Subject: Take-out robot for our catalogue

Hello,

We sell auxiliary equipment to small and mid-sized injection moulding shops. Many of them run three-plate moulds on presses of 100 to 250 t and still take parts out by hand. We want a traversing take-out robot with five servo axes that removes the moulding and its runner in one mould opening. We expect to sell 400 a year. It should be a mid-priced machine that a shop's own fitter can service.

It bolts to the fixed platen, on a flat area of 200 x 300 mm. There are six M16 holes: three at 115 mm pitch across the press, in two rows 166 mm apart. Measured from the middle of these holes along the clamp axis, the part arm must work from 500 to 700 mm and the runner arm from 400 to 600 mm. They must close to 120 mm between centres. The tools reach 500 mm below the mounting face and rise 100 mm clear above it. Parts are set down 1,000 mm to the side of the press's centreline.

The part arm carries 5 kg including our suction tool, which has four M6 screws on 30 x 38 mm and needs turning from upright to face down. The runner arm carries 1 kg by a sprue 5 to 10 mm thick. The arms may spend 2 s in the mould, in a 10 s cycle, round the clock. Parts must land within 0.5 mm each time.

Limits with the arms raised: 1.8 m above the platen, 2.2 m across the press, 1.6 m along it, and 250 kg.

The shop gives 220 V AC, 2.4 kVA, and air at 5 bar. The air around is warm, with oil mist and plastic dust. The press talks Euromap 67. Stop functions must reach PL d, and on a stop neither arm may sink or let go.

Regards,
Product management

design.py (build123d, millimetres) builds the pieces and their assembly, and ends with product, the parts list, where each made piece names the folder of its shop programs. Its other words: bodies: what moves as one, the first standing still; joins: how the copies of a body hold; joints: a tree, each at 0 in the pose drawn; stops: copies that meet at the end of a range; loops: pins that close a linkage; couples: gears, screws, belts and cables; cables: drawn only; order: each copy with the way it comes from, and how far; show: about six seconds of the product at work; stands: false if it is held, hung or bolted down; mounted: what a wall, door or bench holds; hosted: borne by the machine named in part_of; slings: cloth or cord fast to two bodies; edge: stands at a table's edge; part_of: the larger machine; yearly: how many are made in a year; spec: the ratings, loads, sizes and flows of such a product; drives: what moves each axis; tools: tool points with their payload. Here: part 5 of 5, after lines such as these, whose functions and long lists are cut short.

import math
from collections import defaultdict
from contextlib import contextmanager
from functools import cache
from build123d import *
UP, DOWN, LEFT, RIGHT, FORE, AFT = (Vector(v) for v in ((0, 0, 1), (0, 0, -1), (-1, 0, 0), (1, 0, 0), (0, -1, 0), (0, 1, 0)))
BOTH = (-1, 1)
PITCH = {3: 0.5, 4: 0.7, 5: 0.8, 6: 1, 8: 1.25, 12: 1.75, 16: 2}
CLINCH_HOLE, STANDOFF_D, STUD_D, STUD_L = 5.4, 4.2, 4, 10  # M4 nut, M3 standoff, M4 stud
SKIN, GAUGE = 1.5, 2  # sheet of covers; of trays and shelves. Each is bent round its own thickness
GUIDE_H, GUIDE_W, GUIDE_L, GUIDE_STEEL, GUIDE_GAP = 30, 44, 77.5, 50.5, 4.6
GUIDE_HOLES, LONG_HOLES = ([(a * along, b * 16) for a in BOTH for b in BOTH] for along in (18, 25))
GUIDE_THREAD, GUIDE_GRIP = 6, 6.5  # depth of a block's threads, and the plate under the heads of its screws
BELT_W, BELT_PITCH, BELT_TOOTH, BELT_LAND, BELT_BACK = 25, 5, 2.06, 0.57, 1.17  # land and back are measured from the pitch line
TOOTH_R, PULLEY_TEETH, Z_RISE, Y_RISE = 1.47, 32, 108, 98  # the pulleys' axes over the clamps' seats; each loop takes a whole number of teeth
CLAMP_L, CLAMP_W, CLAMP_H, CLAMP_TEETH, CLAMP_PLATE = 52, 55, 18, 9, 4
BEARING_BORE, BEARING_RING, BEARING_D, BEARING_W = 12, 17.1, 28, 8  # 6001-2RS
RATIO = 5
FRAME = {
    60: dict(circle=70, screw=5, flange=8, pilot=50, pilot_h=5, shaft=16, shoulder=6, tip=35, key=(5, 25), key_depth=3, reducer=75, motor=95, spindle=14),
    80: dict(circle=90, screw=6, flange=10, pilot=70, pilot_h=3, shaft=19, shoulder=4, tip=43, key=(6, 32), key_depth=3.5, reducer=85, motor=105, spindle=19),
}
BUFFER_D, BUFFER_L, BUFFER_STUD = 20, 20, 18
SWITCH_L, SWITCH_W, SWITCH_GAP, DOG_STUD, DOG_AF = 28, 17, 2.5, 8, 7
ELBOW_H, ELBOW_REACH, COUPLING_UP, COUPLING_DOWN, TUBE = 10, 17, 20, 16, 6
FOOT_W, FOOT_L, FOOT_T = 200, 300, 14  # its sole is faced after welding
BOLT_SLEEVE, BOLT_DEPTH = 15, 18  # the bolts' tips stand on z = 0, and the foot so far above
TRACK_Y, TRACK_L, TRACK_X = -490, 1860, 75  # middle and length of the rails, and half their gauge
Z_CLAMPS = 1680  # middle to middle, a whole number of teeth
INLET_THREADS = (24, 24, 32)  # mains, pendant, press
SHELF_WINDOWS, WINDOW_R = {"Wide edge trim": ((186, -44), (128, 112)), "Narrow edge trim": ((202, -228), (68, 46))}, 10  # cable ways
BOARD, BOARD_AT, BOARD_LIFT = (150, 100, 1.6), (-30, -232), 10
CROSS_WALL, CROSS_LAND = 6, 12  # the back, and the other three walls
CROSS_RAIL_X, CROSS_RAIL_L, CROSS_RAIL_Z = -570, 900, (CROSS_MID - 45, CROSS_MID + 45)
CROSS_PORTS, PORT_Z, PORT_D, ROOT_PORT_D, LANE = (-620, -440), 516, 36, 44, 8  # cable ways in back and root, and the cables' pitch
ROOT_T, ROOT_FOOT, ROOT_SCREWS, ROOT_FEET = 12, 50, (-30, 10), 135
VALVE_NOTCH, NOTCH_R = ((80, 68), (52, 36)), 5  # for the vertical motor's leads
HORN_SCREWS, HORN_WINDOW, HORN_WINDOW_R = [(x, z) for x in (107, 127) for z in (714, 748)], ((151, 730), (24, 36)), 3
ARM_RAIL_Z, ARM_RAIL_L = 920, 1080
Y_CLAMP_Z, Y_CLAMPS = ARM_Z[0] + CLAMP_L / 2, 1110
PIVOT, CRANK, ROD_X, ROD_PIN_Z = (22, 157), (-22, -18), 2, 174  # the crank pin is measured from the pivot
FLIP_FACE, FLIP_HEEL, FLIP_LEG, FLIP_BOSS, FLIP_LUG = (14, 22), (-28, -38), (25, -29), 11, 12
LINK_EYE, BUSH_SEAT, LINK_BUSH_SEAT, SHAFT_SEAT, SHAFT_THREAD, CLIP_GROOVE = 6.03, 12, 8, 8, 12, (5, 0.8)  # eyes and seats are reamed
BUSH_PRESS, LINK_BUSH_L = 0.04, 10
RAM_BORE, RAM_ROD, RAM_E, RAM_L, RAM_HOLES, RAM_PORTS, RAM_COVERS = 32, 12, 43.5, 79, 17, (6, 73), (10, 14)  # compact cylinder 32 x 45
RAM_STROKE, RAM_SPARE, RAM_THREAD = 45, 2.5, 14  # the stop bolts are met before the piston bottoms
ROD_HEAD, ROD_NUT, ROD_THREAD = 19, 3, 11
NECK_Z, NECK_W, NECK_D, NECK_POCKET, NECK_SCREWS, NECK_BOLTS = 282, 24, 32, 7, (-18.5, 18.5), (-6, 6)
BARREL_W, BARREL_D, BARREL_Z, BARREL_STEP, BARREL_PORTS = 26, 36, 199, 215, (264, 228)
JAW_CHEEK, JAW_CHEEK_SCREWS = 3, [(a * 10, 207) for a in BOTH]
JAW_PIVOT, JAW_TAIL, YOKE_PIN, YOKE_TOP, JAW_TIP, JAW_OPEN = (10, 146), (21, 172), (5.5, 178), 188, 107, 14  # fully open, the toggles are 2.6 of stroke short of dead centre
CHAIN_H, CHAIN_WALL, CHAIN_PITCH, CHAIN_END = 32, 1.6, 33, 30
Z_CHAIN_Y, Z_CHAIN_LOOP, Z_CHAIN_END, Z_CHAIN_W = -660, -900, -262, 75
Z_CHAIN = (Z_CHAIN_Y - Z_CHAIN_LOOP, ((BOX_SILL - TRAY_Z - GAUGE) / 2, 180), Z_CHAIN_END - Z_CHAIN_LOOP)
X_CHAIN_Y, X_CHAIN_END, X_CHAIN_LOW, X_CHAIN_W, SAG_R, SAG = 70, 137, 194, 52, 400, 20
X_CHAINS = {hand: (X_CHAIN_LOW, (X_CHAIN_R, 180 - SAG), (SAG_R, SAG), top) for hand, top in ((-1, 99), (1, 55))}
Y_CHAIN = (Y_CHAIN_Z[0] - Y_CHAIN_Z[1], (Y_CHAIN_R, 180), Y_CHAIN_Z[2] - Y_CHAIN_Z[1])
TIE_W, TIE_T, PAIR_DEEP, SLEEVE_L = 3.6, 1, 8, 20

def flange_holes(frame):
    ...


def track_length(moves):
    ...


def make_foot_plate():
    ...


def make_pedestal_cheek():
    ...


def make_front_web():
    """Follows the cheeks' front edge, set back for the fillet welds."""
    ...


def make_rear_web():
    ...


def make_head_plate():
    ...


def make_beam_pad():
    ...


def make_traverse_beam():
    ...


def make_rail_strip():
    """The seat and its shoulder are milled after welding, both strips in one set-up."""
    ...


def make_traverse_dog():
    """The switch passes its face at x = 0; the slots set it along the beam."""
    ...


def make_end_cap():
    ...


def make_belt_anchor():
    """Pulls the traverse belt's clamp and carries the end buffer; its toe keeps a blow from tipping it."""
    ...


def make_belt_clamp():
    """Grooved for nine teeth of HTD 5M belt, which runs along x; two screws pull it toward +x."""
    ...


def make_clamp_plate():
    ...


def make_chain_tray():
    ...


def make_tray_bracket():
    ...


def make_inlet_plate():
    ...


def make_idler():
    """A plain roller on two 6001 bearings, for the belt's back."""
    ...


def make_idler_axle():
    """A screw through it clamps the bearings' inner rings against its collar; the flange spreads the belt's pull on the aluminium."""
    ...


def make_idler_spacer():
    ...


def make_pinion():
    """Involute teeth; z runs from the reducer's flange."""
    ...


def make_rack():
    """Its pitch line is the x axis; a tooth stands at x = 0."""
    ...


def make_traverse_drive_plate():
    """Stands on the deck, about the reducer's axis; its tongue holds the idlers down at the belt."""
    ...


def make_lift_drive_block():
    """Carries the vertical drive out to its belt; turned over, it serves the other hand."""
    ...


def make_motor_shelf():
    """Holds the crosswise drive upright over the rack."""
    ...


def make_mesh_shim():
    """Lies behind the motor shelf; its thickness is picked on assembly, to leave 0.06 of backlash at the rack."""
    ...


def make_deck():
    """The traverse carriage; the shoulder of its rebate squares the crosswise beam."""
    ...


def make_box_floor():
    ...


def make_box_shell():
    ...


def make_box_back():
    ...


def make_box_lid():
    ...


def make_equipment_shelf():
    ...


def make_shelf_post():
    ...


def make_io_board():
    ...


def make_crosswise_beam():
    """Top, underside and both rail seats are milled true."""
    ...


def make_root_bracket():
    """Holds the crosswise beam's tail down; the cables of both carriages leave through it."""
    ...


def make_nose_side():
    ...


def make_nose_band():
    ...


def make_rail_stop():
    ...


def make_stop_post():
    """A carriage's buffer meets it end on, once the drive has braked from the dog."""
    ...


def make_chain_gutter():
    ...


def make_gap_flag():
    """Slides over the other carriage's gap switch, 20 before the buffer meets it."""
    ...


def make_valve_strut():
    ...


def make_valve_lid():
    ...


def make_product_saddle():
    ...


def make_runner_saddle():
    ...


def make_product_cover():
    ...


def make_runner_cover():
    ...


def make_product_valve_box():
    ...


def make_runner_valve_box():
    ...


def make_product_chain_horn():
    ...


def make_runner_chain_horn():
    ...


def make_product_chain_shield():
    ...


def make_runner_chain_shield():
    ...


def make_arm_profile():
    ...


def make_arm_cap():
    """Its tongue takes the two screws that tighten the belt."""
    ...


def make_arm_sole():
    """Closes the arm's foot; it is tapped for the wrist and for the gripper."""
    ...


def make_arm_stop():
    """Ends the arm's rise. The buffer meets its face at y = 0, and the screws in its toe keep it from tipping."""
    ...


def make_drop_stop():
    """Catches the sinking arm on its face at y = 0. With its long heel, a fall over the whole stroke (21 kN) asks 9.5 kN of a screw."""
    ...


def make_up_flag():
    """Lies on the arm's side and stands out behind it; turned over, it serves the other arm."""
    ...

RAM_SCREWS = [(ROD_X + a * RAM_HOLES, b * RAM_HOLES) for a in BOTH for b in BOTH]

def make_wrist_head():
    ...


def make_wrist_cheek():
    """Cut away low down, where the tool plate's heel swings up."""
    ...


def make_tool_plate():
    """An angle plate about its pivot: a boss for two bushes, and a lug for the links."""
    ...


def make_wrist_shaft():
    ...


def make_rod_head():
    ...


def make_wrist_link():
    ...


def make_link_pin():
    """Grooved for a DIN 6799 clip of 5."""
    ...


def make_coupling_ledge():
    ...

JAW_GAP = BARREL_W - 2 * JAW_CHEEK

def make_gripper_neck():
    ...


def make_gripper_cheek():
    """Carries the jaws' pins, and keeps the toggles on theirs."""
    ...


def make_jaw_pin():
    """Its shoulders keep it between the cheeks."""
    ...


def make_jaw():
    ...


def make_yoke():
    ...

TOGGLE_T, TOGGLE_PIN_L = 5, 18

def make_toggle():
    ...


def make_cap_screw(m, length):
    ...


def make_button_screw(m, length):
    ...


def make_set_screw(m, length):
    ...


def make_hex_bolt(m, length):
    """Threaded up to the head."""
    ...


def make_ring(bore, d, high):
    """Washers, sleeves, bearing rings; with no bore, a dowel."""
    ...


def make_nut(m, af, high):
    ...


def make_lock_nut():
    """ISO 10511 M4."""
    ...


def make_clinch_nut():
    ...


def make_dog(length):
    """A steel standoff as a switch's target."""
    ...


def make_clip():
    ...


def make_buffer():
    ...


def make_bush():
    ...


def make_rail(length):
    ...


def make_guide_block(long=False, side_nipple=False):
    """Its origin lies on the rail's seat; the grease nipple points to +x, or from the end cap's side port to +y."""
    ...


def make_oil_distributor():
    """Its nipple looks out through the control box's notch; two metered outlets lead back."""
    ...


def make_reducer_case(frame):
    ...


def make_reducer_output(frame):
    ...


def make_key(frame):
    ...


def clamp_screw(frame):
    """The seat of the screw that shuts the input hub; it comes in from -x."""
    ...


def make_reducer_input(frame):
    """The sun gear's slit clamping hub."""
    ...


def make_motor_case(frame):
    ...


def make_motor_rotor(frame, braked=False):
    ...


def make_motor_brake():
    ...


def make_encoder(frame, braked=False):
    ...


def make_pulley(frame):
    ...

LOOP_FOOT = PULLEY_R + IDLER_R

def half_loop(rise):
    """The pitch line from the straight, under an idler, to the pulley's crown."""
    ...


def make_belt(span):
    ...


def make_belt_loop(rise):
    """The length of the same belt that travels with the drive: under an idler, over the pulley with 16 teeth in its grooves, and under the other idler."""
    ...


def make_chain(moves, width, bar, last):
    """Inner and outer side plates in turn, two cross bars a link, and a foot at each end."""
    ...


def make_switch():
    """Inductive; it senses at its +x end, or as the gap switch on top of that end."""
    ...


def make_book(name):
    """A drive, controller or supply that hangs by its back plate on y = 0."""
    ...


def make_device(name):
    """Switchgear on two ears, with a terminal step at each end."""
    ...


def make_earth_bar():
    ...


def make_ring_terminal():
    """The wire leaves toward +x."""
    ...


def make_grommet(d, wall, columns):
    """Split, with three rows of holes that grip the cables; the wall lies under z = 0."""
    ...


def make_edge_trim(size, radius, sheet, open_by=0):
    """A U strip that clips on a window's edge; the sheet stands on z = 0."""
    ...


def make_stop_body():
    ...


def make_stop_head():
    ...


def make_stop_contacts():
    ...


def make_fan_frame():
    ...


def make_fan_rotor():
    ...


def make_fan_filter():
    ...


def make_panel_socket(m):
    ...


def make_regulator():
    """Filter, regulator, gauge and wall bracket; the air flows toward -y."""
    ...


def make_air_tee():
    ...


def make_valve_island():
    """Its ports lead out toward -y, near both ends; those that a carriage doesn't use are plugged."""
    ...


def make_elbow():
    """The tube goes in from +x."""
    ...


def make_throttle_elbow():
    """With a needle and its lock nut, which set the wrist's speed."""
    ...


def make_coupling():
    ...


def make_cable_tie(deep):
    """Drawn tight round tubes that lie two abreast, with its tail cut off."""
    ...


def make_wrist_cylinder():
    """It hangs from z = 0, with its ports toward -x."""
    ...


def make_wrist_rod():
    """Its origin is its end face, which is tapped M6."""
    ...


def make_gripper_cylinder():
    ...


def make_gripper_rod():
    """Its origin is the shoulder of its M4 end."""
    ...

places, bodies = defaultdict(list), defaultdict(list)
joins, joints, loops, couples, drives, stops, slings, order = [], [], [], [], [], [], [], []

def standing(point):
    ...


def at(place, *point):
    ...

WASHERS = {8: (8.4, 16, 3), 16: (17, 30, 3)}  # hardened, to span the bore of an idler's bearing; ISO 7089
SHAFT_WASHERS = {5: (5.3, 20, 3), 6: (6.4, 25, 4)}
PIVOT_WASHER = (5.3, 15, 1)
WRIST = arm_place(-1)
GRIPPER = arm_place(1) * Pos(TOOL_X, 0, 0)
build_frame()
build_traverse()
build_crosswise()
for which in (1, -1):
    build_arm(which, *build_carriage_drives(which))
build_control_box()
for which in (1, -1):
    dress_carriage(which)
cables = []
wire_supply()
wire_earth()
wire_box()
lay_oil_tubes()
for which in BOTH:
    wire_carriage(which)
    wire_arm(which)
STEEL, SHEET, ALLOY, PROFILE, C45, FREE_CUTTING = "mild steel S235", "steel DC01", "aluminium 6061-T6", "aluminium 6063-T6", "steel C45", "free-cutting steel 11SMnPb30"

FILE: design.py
PAINT, BRIGHT, ZINC, DARK = "#e9edf1 paint", "aluminium", "zinc steel", "#3d4a4c paint"
MADE = {
    (STEEL, PAINT): ["Foot plate", "Pedestal cheek", "Front web", "Rear web", "Head plate", "Beam pad", "Traverse beam", "Rail strip", "Tray bracket", "Inlet plate"],
    (SHEET, PAINT): ["Chain tray", "Gap flag", "Box floor", "Box shell", "Box back", "Box lid", "Nose side", "Nose band", "Chain gutter", "Valve lid",
                     *[f"{hand} {piece}" for hand in ("Product", "Runner") for piece in ("cover", "valve box", "chain horn", "chain shield")]],
    (SHEET, ZINC): ["Equipment shelf", "Coupling ledge", "Up flag"],
    (SHEET, "blackened steel"): ["Traverse dog", "Mesh shim"],
    (STEEL, ZINC): ["Clamp plate", "Wrist link", "Rod head", "Gripper cheek", "Yoke", "Toggle"],
    (FREE_CUTTING, ZINC): ["Idler axle", "Idler spacer", "Shelf post"],
    (FREE_CUTTING, "blackened steel"): ["Stop post"],
    (C45, "blackened steel"): ["Rack", "Pinion"],
    (C45, "nickel"): ["Jaw"],
    (C45, "ground steel"): ["Wrist shaft", "Link pin", "Jaw pin"],
    (ALLOY, BRIGHT): ["Deck", "Traverse drive plate", "Lift drive block", "Motor shelf", "Idler", "Belt clamp", "Product saddle", "Runner saddle", "Arm cap", "Arm sole", "Arm stop", "Drop stop",
                      "Valve strut", "Wrist head", "Tool plate", "Gripper neck"],
    (ALLOY, "black paint"): ["Belt anchor", "Rail stop"],
    (ALLOY, DARK): ["Wrist cheek"],
    (PROFILE, BRIGHT): ["Arm profile", "Root bracket"],
    (PROFILE, PAINT): ["Crosswise beam"],
    ("ABS", "#e9edf1 plastic"): ["End cap"],
    ("FR4", "green"): ["IO board"],
}
SCREW_STANDARDS = {"Cap": "ISO4762", "Button": "ISO7380"}
MOTORS = {
    "Traverse": ("AC servo motor 750 W, 220 V, 2.39 N m, 3000 rpm, 17-bit absolute encoder", 1900, 480, 120),
    "Crosswise": ("AC servo motor 400 W, 220 V, 1.27 N m, 3000 rpm, 17-bit absolute encoder", 1000, 220, 80),
    "Vertical": ("AC servo motor 400 W, 220 V, 1.27 N m, 3000 rpm (5000 at most), 17-bit absolute encoder, 24 V spring brake 1.5 N m", 1000, 240, 80),
}
REDUCER_GRAMS, REDUCER_RADIAL = {60: (900, 130, 160), 80: (1900, 200, 250)}, {60: 1500, 80: 2400}  # the belts pull 1,000 and 1,760 N on the shafts
BELT_NAME = "open timing belt HTD 5M, 25 wide, polyurethane with high-flex steel cords, {} long"
# Each is keyed differently; the lead from the press connector ends in the 50-pin plug of Euromap 67
CONNECTORS = {"Mains": ("3 pins, 250 V 20 A", 45), "Pendant": ("17 contacts, 60 V 3 A", 45), "Press": ("55 contacts, 60 V 3 A", 80)}
STOP_NAME, FAN_NAME = "mushroom stop button, latching, 22 mm, two NC contacts 230 V 6 A", "axial fan 120 x 120 x 25, 24 V 5 W, 135 m3/h"
RAM_NAME, BARREL_NAME = "compact air cylinder 32 x 45, inside thread M6, adjustable air cushions 0.7 J, with two position switches", "flat air cylinder 20 x 10, M4 rod end, with position switch"


def thread(d, point, way, length, male=False, pitch=None):
    return {"male": male, "d": d, "pitch": pitch or PITCH[d], "from": list(point), "to": list(Vector(point) + way * length)}


def stud(d, length, pitch=None):
    return thread(d, (0, 0, 0), DOWN, length, True, pitch)


def bought(name, material, finish, grams, *threads, **more):
    return {"bought": name, "material": material, "finish": finish, "grams": grams, **({"threads": list(threads)} if threads else {}), **more}


def rail(length):
    return bought(f"profile rail 20, {length} long", "bearing steel", "ground steel", round(2.21 * length))


def guide(kind, nipple, grams, holes):
    threads = [thread(5, (x, y, GUIDE_H), DOWN, GUIDE_THREAD) for x, y in holes]
    return bought(f"ball guide block 20, {kind}, with wipers and {nipple}", "bearing steel", "ground steel", grams, *threads)


def chain(moves, width):
    length = round(track_length(moves))
    return bought(f"cable chain {width} x {CHAIN_H}, {length} long, with end feet and strain-relief combs", "PA6", "#1b1c1f plastic", round(length * width / 70), flexible=True)


def belt(span, rise, grams):
    length = span + CLAMP_TEETH * BELT_PITCH + 2 * (track_length(half_loop(rise)) - LOOP_FOOT)
    return bought(BELT_NAME.format(round(length)), "polyurethane rubber", "black rubber", grams, flexible=True)


def trim(grams):
    return bought("edge protector clip strip for sheet 1 to 4, cut to length", "PVC", "black plastic", grams, flexible=True)


def drive_units():
    units = {"Vertical brake": bought(MOTORS["Vertical"][0], "steel", "black paint", 480)}
    for kind, (name, *grams) in MOTORS.items():
        units |= {f"{kind} {part}": bought(name, "steel", finish, g) for part, finish, g in zip(("motor", "rotor", "encoder"), ("black paint", "ground steel", "black plastic"), grams)}
    for frame, (case, sun, output) in REDUCER_GRAMS.items():
        f, name = FRAME[frame], f"planetary reducer {frame} mm, {RATIO}:1, with tapped flange, sealed, 5 arcmin, heavy output bearings for {REDUCER_RADIAL[frame]} N radial"
        holes = [thread(f["screw"], (x, y, z), way, length) for x, y in flange_holes(frame) for z, way, length in ((0, DOWN, f["flange"]), (-f["reducer"], UP, 15))]
        units[f"Reducer {frame} case"] = bought(name, "steel", BRIGHT, case, *holes)
        units[f"Reducer {frame} input"] = bought(name, "steel", "ground steel", sun, thread(5, clamp_screw(frame) + RIGHT * 4.6, RIGHT, 10))
        units[f"Reducer {frame} output"] = bought(name, "steel", "ground steel", output, thread(f["screw"], (0, 0, f["tip"]), DOWN, 17))
        units[f"Key {frame}"] = bought("parallel key DIN 6885 A {0} x {0} x {1}".format(*f["key"]), "steel", "steel", round(f["key"][0] ** 2 * f["key"][1] / 130))
    for kind, frame, grams in (("Traverse", 80, 160), ("Vertical", 60, 150)):
        units[f"{kind} pulley"] = bought(f"timing pulley HTD 5M, {PULLEY_TEETH} teeth, 25 mm belt, bore {FRAME[frame]['shaft']} with keyway", "aluminium", BRIGHT, grams)
    return units


product = {
    "name": "Five-axis servo take-out robot for injection presses",
    "yearly": 400,
    "pieces": {
        **{name: {"folder": name.lower().replace(" ", "_"), "material": material, "finish": finish} for (material, finish), names in MADE.items() for name in names},
        **{name: {"bought": f"{SCREW_STANDARDS[name.split()[0]]} {name.split()[-1]}"} for name in places if name.split()[0] in SCREW_STANDARDS},
        **drive_units(),
        "Cap screw M16x50": {"bought": "ISO4762 M16x50", "finish": "blackened steel", "hosted": True},
        "Washer M16": {"bought": "ISO7089 M16", "finish": "blackened steel"},
        "Bolt sleeve": bought("steel spacer sleeve 17 x 26 x 15", "steel", "blackened steel", 36),
        "Washer M8": bought("hardened shaft end washer M8, 16 x 3", "steel", ZINC, 3.4),
        "Shaft washer M5": bought("hardened shaft end washer M5, 20 x 3", "steel", ZINC, 6.9),
        "Shaft washer M6": bought("hardened shaft end washer M6, 25 x 4", "steel", ZINC, 14.4),
        "Pivot washer": bought("large washer ISO7093 M5, 15 x 1", "steel", ZINC, 1.2),
        "Lock nut M4": {"bought": "ISO10511 M4"},
        "Thin nut M4": {"bought": "ISO4035 M4"},
        "Thin nut M5": {"bought": "ISO4035 M5"},
        "Thin nut M6": {"bought": "ISO4035 M6"},
        "Earth stud": {"bought": f"STUD M4x{STUD_L}"},
        "Clinch nut": {"bought": "CLINCH M4"},
        "Stop screw": {"bought": "ISO4017 M4x10"},
        "Jack bolt": {"bought": "ISO4017 M5x40"},
        "Rod stud": {"bought": "ISO4026 M6x20"},
        "Toggle pin": {"bought": "ISO2338 4x18"},
        "Link clip": {"bought": "DIN6799 5"},
        "Bearing inner ring": {"bought": "BEARING 6001"},
        "Bearing outer ring": {"bought": "BEARING 6001"},
        "Bush": bought("flanged composite bush 10 x 12 x 12, flange 18", "steel", "bronze", 4.5),
        "Link bush": bought("composite bush 6 x 8 x 10", "steel", "bronze", 1.7),
        "Buffer": bought("polyurethane buffer 20 x 20, 90 Shore A, stud M6", "polyurethane rubber", "black rubber", 14, stud(6, BUFFER_STUD)),
        "Dog": bought("male-female hexagon standoff M4 x 25 + 8, steel", "steel", "blackened steel", 8, stud(4, DOG_STUD)),
        "Board standoff": {"bought": f"STANDOFF M3x{BOARD_LIFT + GAUGE}"},
        "Port grommet": bought("split cable grommet for a 36 hole in a 6 wall, six cables of 6", "rubber", "black rubber", 11, flexible=True),
        "Root grommet": bought("split cable grommet for a 44 hole in a 12 wall, twelve cables of 6", "rubber", "black rubber", 24, flexible=True),
        "Wide edge trim": trim(6),
        "Narrow edge trim": trim(2.8),
        "Notch trim": trim(1.4),
        "Horn trim": trim(1.5),
        "Cable tie": bought("cable tie 3.6 x 100", "PA6", "black plastic", 0.2, flexible=True),
        "Bundle tie": bought("cable tie 3.6 x 100", "PA6", "black plastic", 0.3, flexible=True),
        "Marker sleeve": bought("marker sleeve for 6 mm tube, 20 long", "PVC", "white plastic", 0.6),
        "Traverse rail": rail(TRACK_L),
        "Crosswise rail": rail(CROSS_RAIL_L),
        "Vertical rail": rail(ARM_RAIL_L),

        "Guide block": guide("standard, 27.1 kN", "grease nipple", 300, GUIDE_HOLES),
        "Lift guide block": guide("standard, 27.1 kN", "grease nipple in the side port", 300, GUIDE_HOLES),
        "Long guide block": guide("long, 32.7 kN", "grease nipple", 390, LONG_HOLES),
        "Oil distributor": bought("metering lubricant distributor, one nipple to two 4 mm tubes", "aluminium", BRIGHT, 45),
        "Traverse belt": belt(Z_CLAMPS, Z_RISE, 180),
        "Traverse belt loop": belt(Z_CLAMPS, Z_RISE, 19),
        "Vertical belt": belt(Y_CLAMPS, Y_RISE, 120),
        "Vertical belt loop": belt(Y_CLAMPS, Y_RISE, 19),
        "Traverse chain": chain(Z_CHAIN, Z_CHAIN_W),
        "Product crosswise chain": chain(X_CHAINS[-1], X_CHAIN_W),
        "Runner crosswise chain": chain(X_CHAINS[1], X_CHAIN_W),
        "Vertical chain": chain(Y_CHAIN, X_CHAIN_W),
        "Proximity switch": bought("inductive proximity switch 17 x 17 x 28, 24 V NPN, 5 mm", "ABS", "#e2622b plastic", 25),
        "Gap switch": bought("inductive proximity switch 17 x 17 x 28, top sensing, 24 V NPN, 5 mm", "ABS", "#e2622b plastic", 25),
        "Servo drive 400": bought("servo drive 220 V 400 W, 2.8 A, 9 A peak, with two-channel safe torque off, dynamic brake and a 24 V brake output", "ABS", "dark grey plastic", 800),
        "Servo drive 750": bought("servo drive 220 V 750 W, 5.5 A, 16 A peak, with two-channel safe torque off and dynamic brake", "ABS", "dark grey plastic", 1000),
        "Controller": bought("five-axis motion controller 24 V 15 W, with Euromap 67 and pendant ports", "steel", "grey paint", 650),
        "Power supply": bought("switching power supply 220 V to 24 V 6.5 A, enclosed", "aluminium", BRIGHT, 600),
        "Safety relay": bought("safety relay unit 24 V 4 W, PL d: five two-channel inputs, monitored reset and feedback loop, three instant and four delayed contacts", "PA6", "#e0b713 plastic", 380),
        "Breaker": bought("circuit breaker 2-pole 230 V C16", "PA6", "light grey plastic", 220),
        "Contactor": bought("contactor 3-pole 230 V 18 A, coil 24 V DC with suppressor, mirror contact", "PA6", "dark grey plastic", 480),
        "Mains filter": bought("mains filter 250 V 16 A", "steel", ZINC, 250),
        "Braking resistor": bought("braking resistor 50 ohm 100 W, aluminium clad, with thermal switch", "aluminium", BRIGHT, 210),
        "Earth bar": bought("earth terminal bar, six ways, 10 mm2", "brass", "brass", 82),
        "Ring terminal": bought("crimp ring terminal M4, 1.5-2.5 mm2, serrated", "copper", "tin", 1),
        "Stop button body": bought(STOP_NAME, "PA6", "black plastic", 14, thread(22, (0, 0, -0.5), DOWN, 12.5, True, 1.5)),
        "Stop button head": bought(STOP_NAME, "PA6", "#b3121f plastic", 9),
        "Stop button nut": bought(STOP_NAME, "PA6", "grey plastic", 4, thread(22, (0, 0, 0), UP, 6, pitch=1.5)),
        "Stop button contacts": bought(STOP_NAME, "PA6", "grey plastic", 28),
        "Fan frame": bought(FAN_NAME, "PBT-GF30", "black plastic", 102),
        "Fan rotor": bought(FAN_NAME, "PBT-GF30", "dark grey plastic", 70),
        "Fan filter": bought("fan guard 120 with filter mat", "ABS", "black plastic", 45),
        **{f"{name} connector": bought(f"circular panel connector M{m} with sealed backshell, {poles}", "brass", "nickel", grams, stud(m, 12, 1.5))
           for m, (name, (poles, grams)) in zip(INLET_THREADS, CONNECTORS.items())},
        "Socket nut": bought("panel nut M24 x 1.5, 29 across flats", "brass", "nickel", 9, thread(24, (0, 0, 0), UP, 4, pitch=1.5)),
        "Large socket nut": bought("panel nut M32 x 1.5, 36 across flats", "brass", "nickel", 11, thread(32, (0, 0, 0), UP, 4, pitch=1.5)),
        "Filter regulator": bought("air filter and regulator G1/4, 10 bar, with gauge and bracket", "aluminium", "grey paint", 380),
        "Air tee": bought("push-in distributor 8 to 2 x 6, 10 bar", "PBT-GF30", "black plastic", 45),
        "Valve island": bought("valve island 24 V 4 x 1 W: two 5/2 valves, two vacuum ejectors, vacuum and pressure switches, inlet check valve, sensor inputs, 7 bar", "aluminium", "grey paint", 620),
        "Elbow": bought("push-in elbow M5, 6 mm tube, 10 bar", "brass", "nickel", 8, stud(5, 4)),
        "Throttle elbow": bought("one-way flow control elbow M5, 6 mm tube, 10 bar", "brass", "nickel", 12, stud(5, 4)),
        "Coupling": bought("bulkhead push-in coupling M10, 6 mm tube, 10 bar", "brass", "nickel", 20, stud(10, COUPLING_DOWN, 1)),
        "Coupling nut": {"bought": "ISO4035 M10x1"},
        "Wrist cylinder": bought(RAM_NAME, "aluminium", DARK, 270, *[thread(6, (x - ROD_X, y, 0), DOWN, RAM_THREAD) for x, y in RAM_SCREWS], *[thread(5, (-RAM_E / 2, 0, -z), RIGHT, 5.5) for z in RAM_PORTS]),
        "Wrist rod": bought(RAM_NAME, "steel", "chrome", 80, thread(6, (0, 0, 0), UP, ROD_THREAD)),
        "Gripper cylinder": bought(BARREL_NAME, "aluminium", DARK, 170, *[thread(4, (x, 0, NECK_Z), DOWN, 14) for x in NECK_BOLTS], *[thread(5, (0, -BARREL_D / 2, z), AFT, 6) for z in BARREL_PORTS],
                                   *[thread(4, (a * JAW_GAP / 2, y, z), LEFT * a, 7) for a in BOTH for y, z in JAW_CHEEK_SCREWS]),
        "Gripper rod": bought(BARREL_NAME, "steel", "chrome", 20, stud(4, 8)),
    },
    "bodies": dict(bodies),
    "joins": joins,
    "joints": joints,
    "stops": stops,
    "loops": loops,
    "couples": couples,
    "slings": slings,  # the cable chains
    "drives": drives,
    "tools": [{"on": "Tool plate-1", "at": standing(at(WRIST, PIVOT[0] + FLIP_FACE[1], 0, PIVOT[1])), "payload_kg": 5}, {"on": "Jaw-1", "at": standing(at(GRIPPER, 0, 0, JAW_TIP)), "payload_kg": 1}],
    # 220 V AC, 11 A: mains connector, breaker, filter; from there the 24 V supply, and through the contactor the five drives.
    # Earth: from the mains connector to the beam, and on to the earth bar; from there to filter, drives, and a stud each on shell, back and lid. Each motor's cable has its earth core.
    # 24 V DC, 6.5 A, from the supply: controller 0.6 A; safety relay 0.2 A, with the contactor's coil 0.25 A; I/O board with brakes 0.7 A, valves 0.35 A, fan 0.2 A and switches 0.1 A.
    # Traverse motor and encoder: the 750 W drive (16 A peak), by an orange and a black cable in the box.
    # Crosswise and vertical motors and encoders: a 400 W drive each (9 A peak), by an orange and a black cable through the crosswise beam and its chain.
    # Brakes: relays on the I/O board, each worked by its drive's brake output, by the grey multicore cables and a lead from each valve island. The braking resistor hangs on the drives' common DC bus.
    # Valves, the carriages' proximity switches and the cylinders' position switches: the valve islands, and from them a grey multicore cable to the I/O board.
    # Traverse switch and fan: the I/O board. Pendant and press interface: the controller, by two grey cables through the traverse chain.
    # Stops, by yellow leads with two channels each: the box's button, the pendant's stop and enabling switch, and the press's stop and guard (Euromap 67) go to the safety relay.
    # Its instant contacts open both stop channels to the press, and have the drives brake: the product arm's vertical drive with 305 N at most, its crosswise drive with 480 N while the wrist is down,
    # and the others at full torque. Each vertical drive closes its brake once its arm stands. 0.3 s after the stop the relay's delayed contacts take off the torque of all five drives,
    # drop the contactor and cut the brakes' feed. It resets only by the pendant's key, once the contactor's mirror contact has closed. Grip and vacuum stay on, so that nothing falls.
    "cables": cables,
    "order": order,
    "show": [
        {"move": {"runner vertical": -420, "product vertical": -420, "front jaw": JAW_OPEN}, "seconds": 1},
        {"move": {"product crosswise": -100, "runner crosswise": 80, "front jaw": 0}, "seconds": 0.6},
        {"move": {"product crosswise": 0, "runner crosswise": 0}, "seconds": 0.5},
        {"move": {"runner vertical": 0, "product vertical": 0}, "seconds": 0.9},
        {"move": {"traverse": -500, "wrist": 90}, "seconds": 1.2},
        {"move": {"product vertical": -300, "front jaw": JAW_OPEN}, "seconds": 0.7},
        {"move": {"product vertical": 0, "front jaw": 0}, "seconds": 0.6},
        {"move": {"traverse": 0, "wrist": 0}, "seconds": 1.1},
    ],
    "stands": False,  # it is bolted to the press, and works inside the press's interlocked guard
    "mounted": ["Foot plate-1", "Cap screw M16x50-1", "Cap screw M16x50-2"],
    "part_of": "injection moulding machine",
    "edge": [-1, 0, FOOT_W / 2],
    "spec": {
        "grams": 210000,
        "size": [1420, 2000, 1550],
        "volts": 220,
        "watts": 2400,
        "mates": [["Tool plate-1", "M6"]],
    },
}

if __name__ == "__main__":
    assembly = Compound(children=[
        *[place * make_foot_plate() for place in places["Foot plate"]],  # Foot plate
        *[place * make_pedestal_cheek() for place in places["Pedestal cheek"]],  # Pedestal cheek
        *[place * make_front_web() for place in places["Front web"]],  # Front web
        *[place * make_rear_web() for place in places["Rear web"]],  # Rear web
        *[place * make_head_plate() for place in places["Head plate"]],  # Head plate
        *[place * make_traverse_beam() for place in places["Traverse beam"]],  # Traverse beam
        *[place * make_beam_pad() for place in places["Beam pad"]],  # Beam pad
        *[place * make_rail_strip() for place in places["Rail strip"]],  # Rail strip
        *[place * make_tray_bracket() for place in places["Tray bracket"]],  # Tray bracket
        *[place * make_chain_tray() for place in places["Chain tray"]],  # Chain tray
        *[place * make_inlet_plate() for place in places["Inlet plate"]],  # Inlet plate
        *[place * make_deck() for place in places["Deck"]],  # Deck
        *[place * make_traverse_drive_plate() for place in places["Traverse drive plate"]],  # Traverse drive plate
        *[place * make_idler() for place in places["Idler"]],  # Idler
        *[place * make_idler_spacer() for place in places["Idler spacer"]],  # Idler spacer
        *[place * make_idler_axle() for place in places["Idler axle"]],  # Idler axle
        *[place * make_shelf_post() for place in places["Shelf post"]],  # Shelf post
        *[place * make_crosswise_beam() for place in places["Crosswise beam"]],  # Crosswise beam
        *[place * make_root_bracket() for place in places["Root bracket"]],  # Root bracket
        *[place * make_box_floor() for place in places["Box floor"]],  # Box floor
        *[place * make_belt_anchor() for place in places["Belt anchor"]],  # Belt anchor
        *[place * make_belt_clamp() for place in places["Belt clamp"]],  # Belt clamp
        *[place * make_clamp_plate() for place in places["Clamp plate"]],  # Clamp plate
        *[place * make_end_cap() for place in places["End cap"]],  # End cap
        *[place * make_rack() for place in places["Rack"]],  # Rack
        *[place * make_chain_gutter() for place in places["Chain gutter"]],  # Chain gutter
        *[place * make_runner_saddle() for place in places["Runner saddle"]],  # Runner saddle
        *[place * make_gap_flag() for place in places["Gap flag"]],  # Gap flag
        *[place * make_product_saddle() for place in places["Product saddle"]],  # Product saddle
        *[place * make_stop_post() for place in places["Stop post"]],  # Stop post
        *[place * make_rail_stop() for place in places["Rail stop"]],  # Rail stop
        *[place * make_nose_band() for place in places["Nose band"]],  # Nose band
        *[place * make_nose_side() for place in places["Nose side"]],  # Nose side
        *[place * make_valve_strut() for place in places["Valve strut"]],  # Valve strut
        *[place * make_motor_shelf() for place in places["Motor shelf"]],  # Motor shelf
        *[place * make_mesh_shim() for place in places["Mesh shim"]],  # Mesh shim
        *[place * make_pinion() for place in places["Pinion"]],  # Pinion
        *[place * make_lift_drive_block() for place in places["Lift drive block"]],  # Lift drive block
        *[place * make_arm_profile() for place in places["Arm profile"]],  # Arm profile
        *[place * make_arm_cap() for place in places["Arm cap"]],  # Arm cap
        *[place * make_arm_stop() for place in places["Arm stop"]],  # Arm stop
        *[place * make_drop_stop() for place in places["Drop stop"]],  # Drop stop
        *[place * make_up_flag() for place in places["Up flag"]],  # Up flag
        *[place * make_arm_sole() for place in places["Arm sole"]],  # Arm sole
        *[place * make_gripper_neck() for place in places["Gripper neck"]],  # Gripper neck
        *[place * make_yoke() for place in places["Yoke"]],  # Yoke
        *[place * make_jaw() for place in places["Jaw"]],  # Jaw
        *[place * make_toggle() for place in places["Toggle"]],  # Toggle
        *[place * make_gripper_cheek() for place in places["Gripper cheek"]],  # Gripper cheek
        *[place * make_wrist_head() for place in places["Wrist head"]],  # Wrist head
        *[place * make_rod_head() for place in places["Rod head"]],  # Rod head
        *[place * make_wrist_cheek() for place in places["Wrist cheek"]],  # Wrist cheek
        *[place * make_wrist_shaft() for place in places["Wrist shaft"]],  # Wrist shaft
        *[place * make_tool_plate() for place in places["Tool plate"]],  # Tool plate
        *[place * make_wrist_link() for place in places["Wrist link"]],  # Wrist link
        *[place * make_link_pin() for place in places["Link pin"]],  # Link pin
        *[place * make_coupling_ledge() for place in places["Coupling ledge"]],  # Coupling ledge
        *[place * make_equipment_shelf() for place in places["Equipment shelf"]],  # Equipment shelf
        *[place * make_io_board() for place in places["IO board"]],  # IO board
        *[place * make_box_shell() for place in places["Box shell"]],  # Box shell
        *[place * make_box_back() for place in places["Box back"]],  # Box back
        *[place * make_box_lid() for place in places["Box lid"]],  # Box lid
        *[place * make_runner_valve_box() for place in places["Runner valve box"]],  # Runner valve box
        *[place * make_runner_chain_horn() for place in places["Runner chain horn"]],  # Runner chain horn
        *[place * make_runner_chain_shield() for place in places["Runner chain shield"]],  # Runner chain shield
        *[place * make_valve_lid() for place in places["Valve lid"]],  # Valve lid
        *[place * make_runner_cover() for place in places["Runner cover"]],  # Runner cover
        *[place * make_product_valve_box() for place in places["Product valve box"]],  # Product valve box
        *[place * make_product_chain_horn() for place in places["Product chain horn"]],  # Product chain horn
        *[place * make_product_chain_shield() for place in places["Product chain shield"]],  # Product chain shield
        *[place * make_product_cover() for place in places["Product cover"]],  # Product cover
        *[place * make_ring(*WASHERS[16]) for place in places["Washer M16"]],  # Washer M16
        *[place * make_ring(17, 26, BOLT_SLEEVE) for place in places["Bolt sleeve"]],  # Bolt sleeve
        *[place * make_rail(TRACK_L) for place in places["Traverse rail"]],  # Traverse rail
        *[place * make_traverse_dog() for place in places["Traverse dog"]],  # Traverse dog
        *[place * make_clinch_nut() for place in places["Clinch nut"]],  # Clinch nut
        *[place * make_ring_terminal() for place in places["Ring terminal"]],  # Ring terminal
        *[place * make_panel_socket(INLET_THREADS[0]) for place in places["Mains connector"]],  # Mains connector
        *[place * make_panel_socket(INLET_THREADS[1]) for place in places["Pendant connector"]],  # Pendant connector
        *[place * make_panel_socket(INLET_THREADS[2]) for place in places["Press connector"]],  # Press connector
        *[place * make_nut(24, 29, 4) for place in places["Socket nut"]],  # Socket nut
        *[place * make_nut(32, 36, 4) for place in places["Large socket nut"]],  # Large socket nut
        *[place * make_regulator() for place in places["Filter regulator"]],  # Filter regulator
        *[place * make_guide_block() for place in places["Guide block"]],  # Guide block
        *[place * make_guide_block(long=True) for place in places["Long guide block"]],  # Long guide block
        *[place * make_guide_block(side_nipple=True) for place in places["Lift guide block"]],  # Lift guide block
        *[place * make_oil_distributor() for place in places["Oil distributor"]],  # Oil distributor
        *[place * make_switch() for place in places["Proximity switch"]],  # Proximity switch
        *[place * make_reducer_case(80) for place in places["Reducer 80 case"]],  # Reducer 80 case
        *[place * make_reducer_input(80) for place in places["Reducer 80 input"]],  # Reducer 80 input
        *[place * make_reducer_output(80) for place in places["Reducer 80 output"]],  # Reducer 80 output
        *[place * make_key(80) for place in places["Key 80"]],  # Key 80
        *[place * make_pulley(80) for place in places["Traverse pulley"]],  # Traverse pulley
        *[place * make_ring(*SHAFT_WASHERS[6]) for place in places["Shaft washer M6"]],  # Shaft washer M6
        *[place * make_motor_case(80) for place in places["Traverse motor"]],  # Traverse motor
        *[place * make_motor_rotor(80) for place in places["Traverse rotor"]],  # Traverse rotor
        *[place * make_encoder(80) for place in places["Traverse encoder"]],  # Traverse encoder
        *[place * make_ring(BEARING_RING + 0.1, BEARING_D, BEARING_W) for place in places["Bearing outer ring"]],  # Bearing outer ring
        *[place * make_ring(BEARING_BORE, BEARING_RING, BEARING_W) for place in places["Bearing inner ring"]],  # Bearing inner ring
        *[place * make_ring(*WASHERS[8]) for place in places["Washer M8"]],  # Washer M8
        *[place * make_grommet(PORT_D, CROSS_WALL, (-1, 1)) for place in places["Port grommet"]],  # Port grommet
        *[place * make_grommet(ROOT_PORT_D, ROOT_T, (-1.5, -0.5, 0.5, 1.5)) for place in places["Root grommet"]],  # Root grommet
        *[place * make_nut(5, 8, 2.5) for place in places["Thin nut M5"]],  # Thin nut M5
        *[place * make_belt(Z_CLAMPS) for place in places["Traverse belt"]],  # Traverse belt
        *[place * make_belt_loop(Z_RISE) for place in places["Traverse belt loop"]],  # Traverse belt loop
        *[place * make_buffer() for place in places["Buffer"]],  # Buffer
        *[place * make_rail(CROSS_RAIL_L) for place in places["Crosswise rail"]],  # Crosswise rail
        *[place * make_dog(25) for place in places["Dog"]],  # Dog
        *[place * make_switch() for place in places["Gap switch"]],  # Gap switch
        *[place * make_reducer_case(60) for place in places["Reducer 60 case"]],  # Reducer 60 case
        *[place * make_reducer_input(60) for place in places["Reducer 60 input"]],  # Reducer 60 input
        *[place * make_reducer_output(60) for place in places["Reducer 60 output"]],  # Reducer 60 output
        *[place * make_key(60) for place in places["Key 60"]],  # Key 60
        *[place * make_ring(*SHAFT_WASHERS[5]) for place in places["Shaft washer M5"]],  # Shaft washer M5
        *[place * make_motor_case(60) for place in places["Crosswise motor"]],  # Crosswise motor
        *[place * make_motor_rotor(60) for place in places["Crosswise rotor"]],  # Crosswise rotor
        *[place * make_encoder(60) for place in places["Crosswise encoder"]],  # Crosswise encoder
        *[place * make_pulley(60) for place in places["Vertical pulley"]],  # Vertical pulley
        *[place * make_motor_case(60) for place in places["Vertical motor"]],  # Vertical motor
        *[place * make_motor_rotor(60, True) for place in places["Vertical rotor"]],  # Vertical rotor
        *[place * make_encoder(60, True) for place in places["Vertical encoder"]],  # Vertical encoder
        *[place * make_motor_brake() for place in places["Vertical brake"]],  # Vertical brake
        *[place * make_rail(ARM_RAIL_L) for place in places["Vertical rail"]],  # Vertical rail
        *[place * make_belt(Y_CLAMPS) for place in places["Vertical belt"]],  # Vertical belt
        *[place * make_belt_loop(Y_RISE) for place in places["Vertical belt loop"]],  # Vertical belt loop
        *[place * make_gripper_cylinder() for place in places["Gripper cylinder"]],  # Gripper cylinder
        *[place * make_gripper_rod() for place in places["Gripper rod"]],  # Gripper rod
        *[place * make_elbow() for place in places["Elbow"]],  # Elbow
        *[place * make_ring(0, 4, TOGGLE_PIN_L) for place in places["Toggle pin"]],  # Toggle pin
        *[place * make_jaw_pin() for place in places["Jaw pin"]],  # Jaw pin
        *[place * make_wrist_cylinder() for place in places["Wrist cylinder"]],  # Wrist cylinder
        *[place * make_wrist_rod() for place in places["Wrist rod"]],  # Wrist rod
        *[place * make_throttle_elbow() for place in places["Throttle elbow"]],  # Throttle elbow
        *[place * make_set_screw(6, 20) for place in places["Rod stud"]],  # Rod stud
        *[place * make_ring(LINK_EYE, LINK_BUSH_SEAT + BUSH_PRESS, LINK_BUSH_L) for place in places["Link bush"]],  # Link bush
        *[place * make_bush() for place in places["Bush"]],  # Bush
        *[place * make_hex_bolt(4, 10) for place in places["Stop screw"]],  # Stop screw
        *[place * make_hex_bolt(5, 40) for place in places["Jack bolt"]],  # Jack bolt
        *[place * make_nut(4, 7, 2) for place in places["Thin nut M4"]],  # Thin nut M4
        *[place * make_nut(6, 10, ROD_NUT) for place in places["Thin nut M6"]],  # Thin nut M6
        *[place * make_clip() for place in places["Link clip"]],  # Link clip
        *[place * make_ring(*PIVOT_WASHER) for place in places["Pivot washer"]],  # Pivot washer
        *[place * make_coupling() for place in places["Coupling"]],  # Coupling
        *[place * make_nut(10, 16, 5) for place in places["Coupling nut"]],  # Coupling nut
        *[place * make_air_tee() for place in places["Air tee"]],  # Air tee
        *[place * make_chain(Z_CHAIN, Z_CHAIN_W, 9, 1) for place in places["Traverse chain"]],  # Traverse chain
        *[place * make_ring(3, STANDOFF_D, BOARD_LIFT + GAUGE) for place in places["Board standoff"]],  # Board standoff
        *[place * make_edge_trim(SHELF_WINDOWS["Wide edge trim"][1], WINDOW_R, GAUGE) for place in places["Wide edge trim"]],  # Wide edge trim
        *[place * make_edge_trim(SHELF_WINDOWS["Narrow edge trim"][1], WINDOW_R, GAUGE) for place in places["Narrow edge trim"]],  # Narrow edge trim
        *[place * make_book("Servo drive 400") for place in places["Servo drive 400"]],  # Servo drive 400
        *[place * make_book("Servo drive 750") for place in places["Servo drive 750"]],  # Servo drive 750
        *[place * make_book("Controller") for place in places["Controller"]],  # Controller
        *[place * make_book("Power supply") for place in places["Power supply"]],  # Power supply
        *[place * make_book("Safety relay") for place in places["Safety relay"]],  # Safety relay
        *[place * make_device("Breaker") for place in places["Breaker"]],  # Breaker
        *[place * make_device("Contactor") for place in places["Contactor"]],  # Contactor
        *[place * make_device("Mains filter") for place in places["Mains filter"]],  # Mains filter
        *[place * make_device("Braking resistor") for place in places["Braking resistor"]],  # Braking resistor
        *[place * make_earth_bar() for place in places["Earth bar"]],  # Earth bar
        *[place * make_ring(0, STUD_D, STUD_L) for place in places["Earth stud"]],  # Earth stud
        *[place * make_lock_nut() for place in places["Lock nut M4"]],  # Lock nut M4
        *[place * make_fan_frame() for place in places["Fan frame"]],  # Fan frame
        *[place * make_fan_rotor() for place in places["Fan rotor"]],  # Fan rotor
        *[place * make_fan_filter() for place in places["Fan filter"]],  # Fan filter
        *[place * make_stop_body() for place in places["Stop button body"]],  # Stop button body
        *[place * make_stop_head() for place in places["Stop button head"]],  # Stop button head
        *[place * make_ring(22, 29, 6) for place in places["Stop button nut"]],  # Stop button nut
        *[place * make_stop_contacts() for place in places["Stop button contacts"]],  # Stop button contacts
        *[place * make_edge_trim(VALVE_NOTCH[1], NOTCH_R, SKIN, 14) for place in places["Notch trim"]],  # Notch trim
        *[place * make_valve_island() for place in places["Valve island"]],  # Valve island
        *[place * make_chain(X_CHAINS[1], X_CHAIN_W, 22, 1) for place in places["Runner crosswise chain"]],  # Runner crosswise chain
        *[place * make_edge_trim(HORN_WINDOW[1], HORN_WINDOW_R, SKIN + GAUGE) for place in places["Horn trim"]],  # Horn trim
        *[place * make_chain(Y_CHAIN, X_CHAIN_W, 22, -1) for place in places["Vertical chain"]],  # Vertical chain
        *[place * make_chain(X_CHAINS[-1], X_CHAIN_W, 22, 1) for place in places["Product crosswise chain"]],  # Product crosswise chain
        *[place * make_cable_tie(PAIR_DEEP) for place in places["Cable tie"]],  # Cable tie
        *[place * make_cable_tie(2 * TUBE) for place in places["Bundle tie"]],  # Bundle tie
        *[place * make_ring(TUBE, TUBE + 2, SLEEVE_L) for place in places["Marker sleeve"]],  # Marker sleeve
        *[place * make_button_screw(3, 25) for place in places["Button screw M3x25"]],  # Button screw M3x25
        *[place * make_button_screw(4, 6) for place in places["Button screw M4x6"]],  # Button screw M4x6
        *[place * make_button_screw(4, 8) for place in places["Button screw M4x8"]],  # Button screw M4x8
        *[place * make_button_screw(4, 10) for place in places["Button screw M4x10"]],  # Button screw M4x10
        *[place * make_button_screw(4, 12) for place in places["Button screw M4x12"]],  # Button screw M4x12
        *[place * make_button_screw(4, 40) for place in places["Button screw M4x40"]],  # Button screw M4x40
        *[place * make_button_screw(5, 8) for place in places["Button screw M5x8"]],  # Button screw M5x8
        *[place * make_button_screw(5, 10) for place in places["Button screw M5x10"]],  # Button screw M5x10
        *[place * make_button_screw(5, 16) for place in places["Button screw M5x16"]],  # Button screw M5x16
        *[place * make_button_screw(6, 16) for place in places["Button screw M6x16"]],  # Button screw M6x16
        *[place * make_cap_screw(3, 6) for place in places["Cap screw M3x6"]],  # Cap screw M3x6
        *[place * make_cap_screw(4, 16) for place in places["Cap screw M4x16"]],  # Cap screw M4x16
        *[place * make_cap_screw(4, 20) for place in places["Cap screw M4x20"]],  # Cap screw M4x20
        *[place * make_cap_screw(4, 40) for place in places["Cap screw M4x40"]],  # Cap screw M4x40
        *[place * make_cap_screw(5, 12) for place in places["Cap screw M5x12"]],  # Cap screw M5x12
        *[place * make_cap_screw(5, 16) for place in places["Cap screw M5x16"]],  # Cap screw M5x16
        *[place * make_cap_screw(5, 20) for place in places["Cap screw M5x20"]],  # Cap screw M5x20
        *[place * make_cap_screw(5, 30) for place in places["Cap screw M5x30"]],  # Cap screw M5x30
        *[place * make_cap_screw(5, 35) for place in places["Cap screw M5x35"]],  # Cap screw M5x35
        *[place * make_cap_screw(5, 50) for place in places["Cap screw M5x50"]],  # Cap screw M5x50
        *[place * make_cap_screw(6, 12) for place in places["Cap screw M6x12"]],  # Cap screw M6x12
        *[place * make_cap_screw(6, 20) for place in places["Cap screw M6x20"]],  # Cap screw M6x20
        *[place * make_cap_screw(6, 25) for place in places["Cap screw M6x25"]],  # Cap screw M6x25
        *[place * make_cap_screw(6, 35) for place in places["Cap screw M6x35"]],  # Cap screw M6x35
        *[place * make_cap_screw(6, 40) for place in places["Cap screw M6x40"]],  # Cap screw M6x40
        *[place * make_cap_screw(8, 20) for place in places["Cap screw M8x20"]],  # Cap screw M8x20
        *[place * make_cap_screw(8, 25) for place in places["Cap screw M8x25"]],  # Cap screw M8x25
        *[place * make_cap_screw(8, 30) for place in places["Cap screw M8x30"]],  # Cap screw M8x30
        *[place * make_cap_screw(8, 40) for place in places["Cap screw M8x40"]],  # Cap screw M8x40
        *[place * make_cap_screw(8, 55) for place in places["Cap screw M8x55"]],  # Cap screw M8x55
        *[place * make_cap_screw(8, 60) for place in places["Cap screw M8x60"]],  # Cap screw M8x60
        *[place * make_cap_screw(12, 25) for place in places["Cap screw M12x25"]],  # Cap screw M12x25
        *[place * make_cap_screw(16, 50) for place in places["Cap screw M16x50"]],  # Cap screw M16x50
    ])
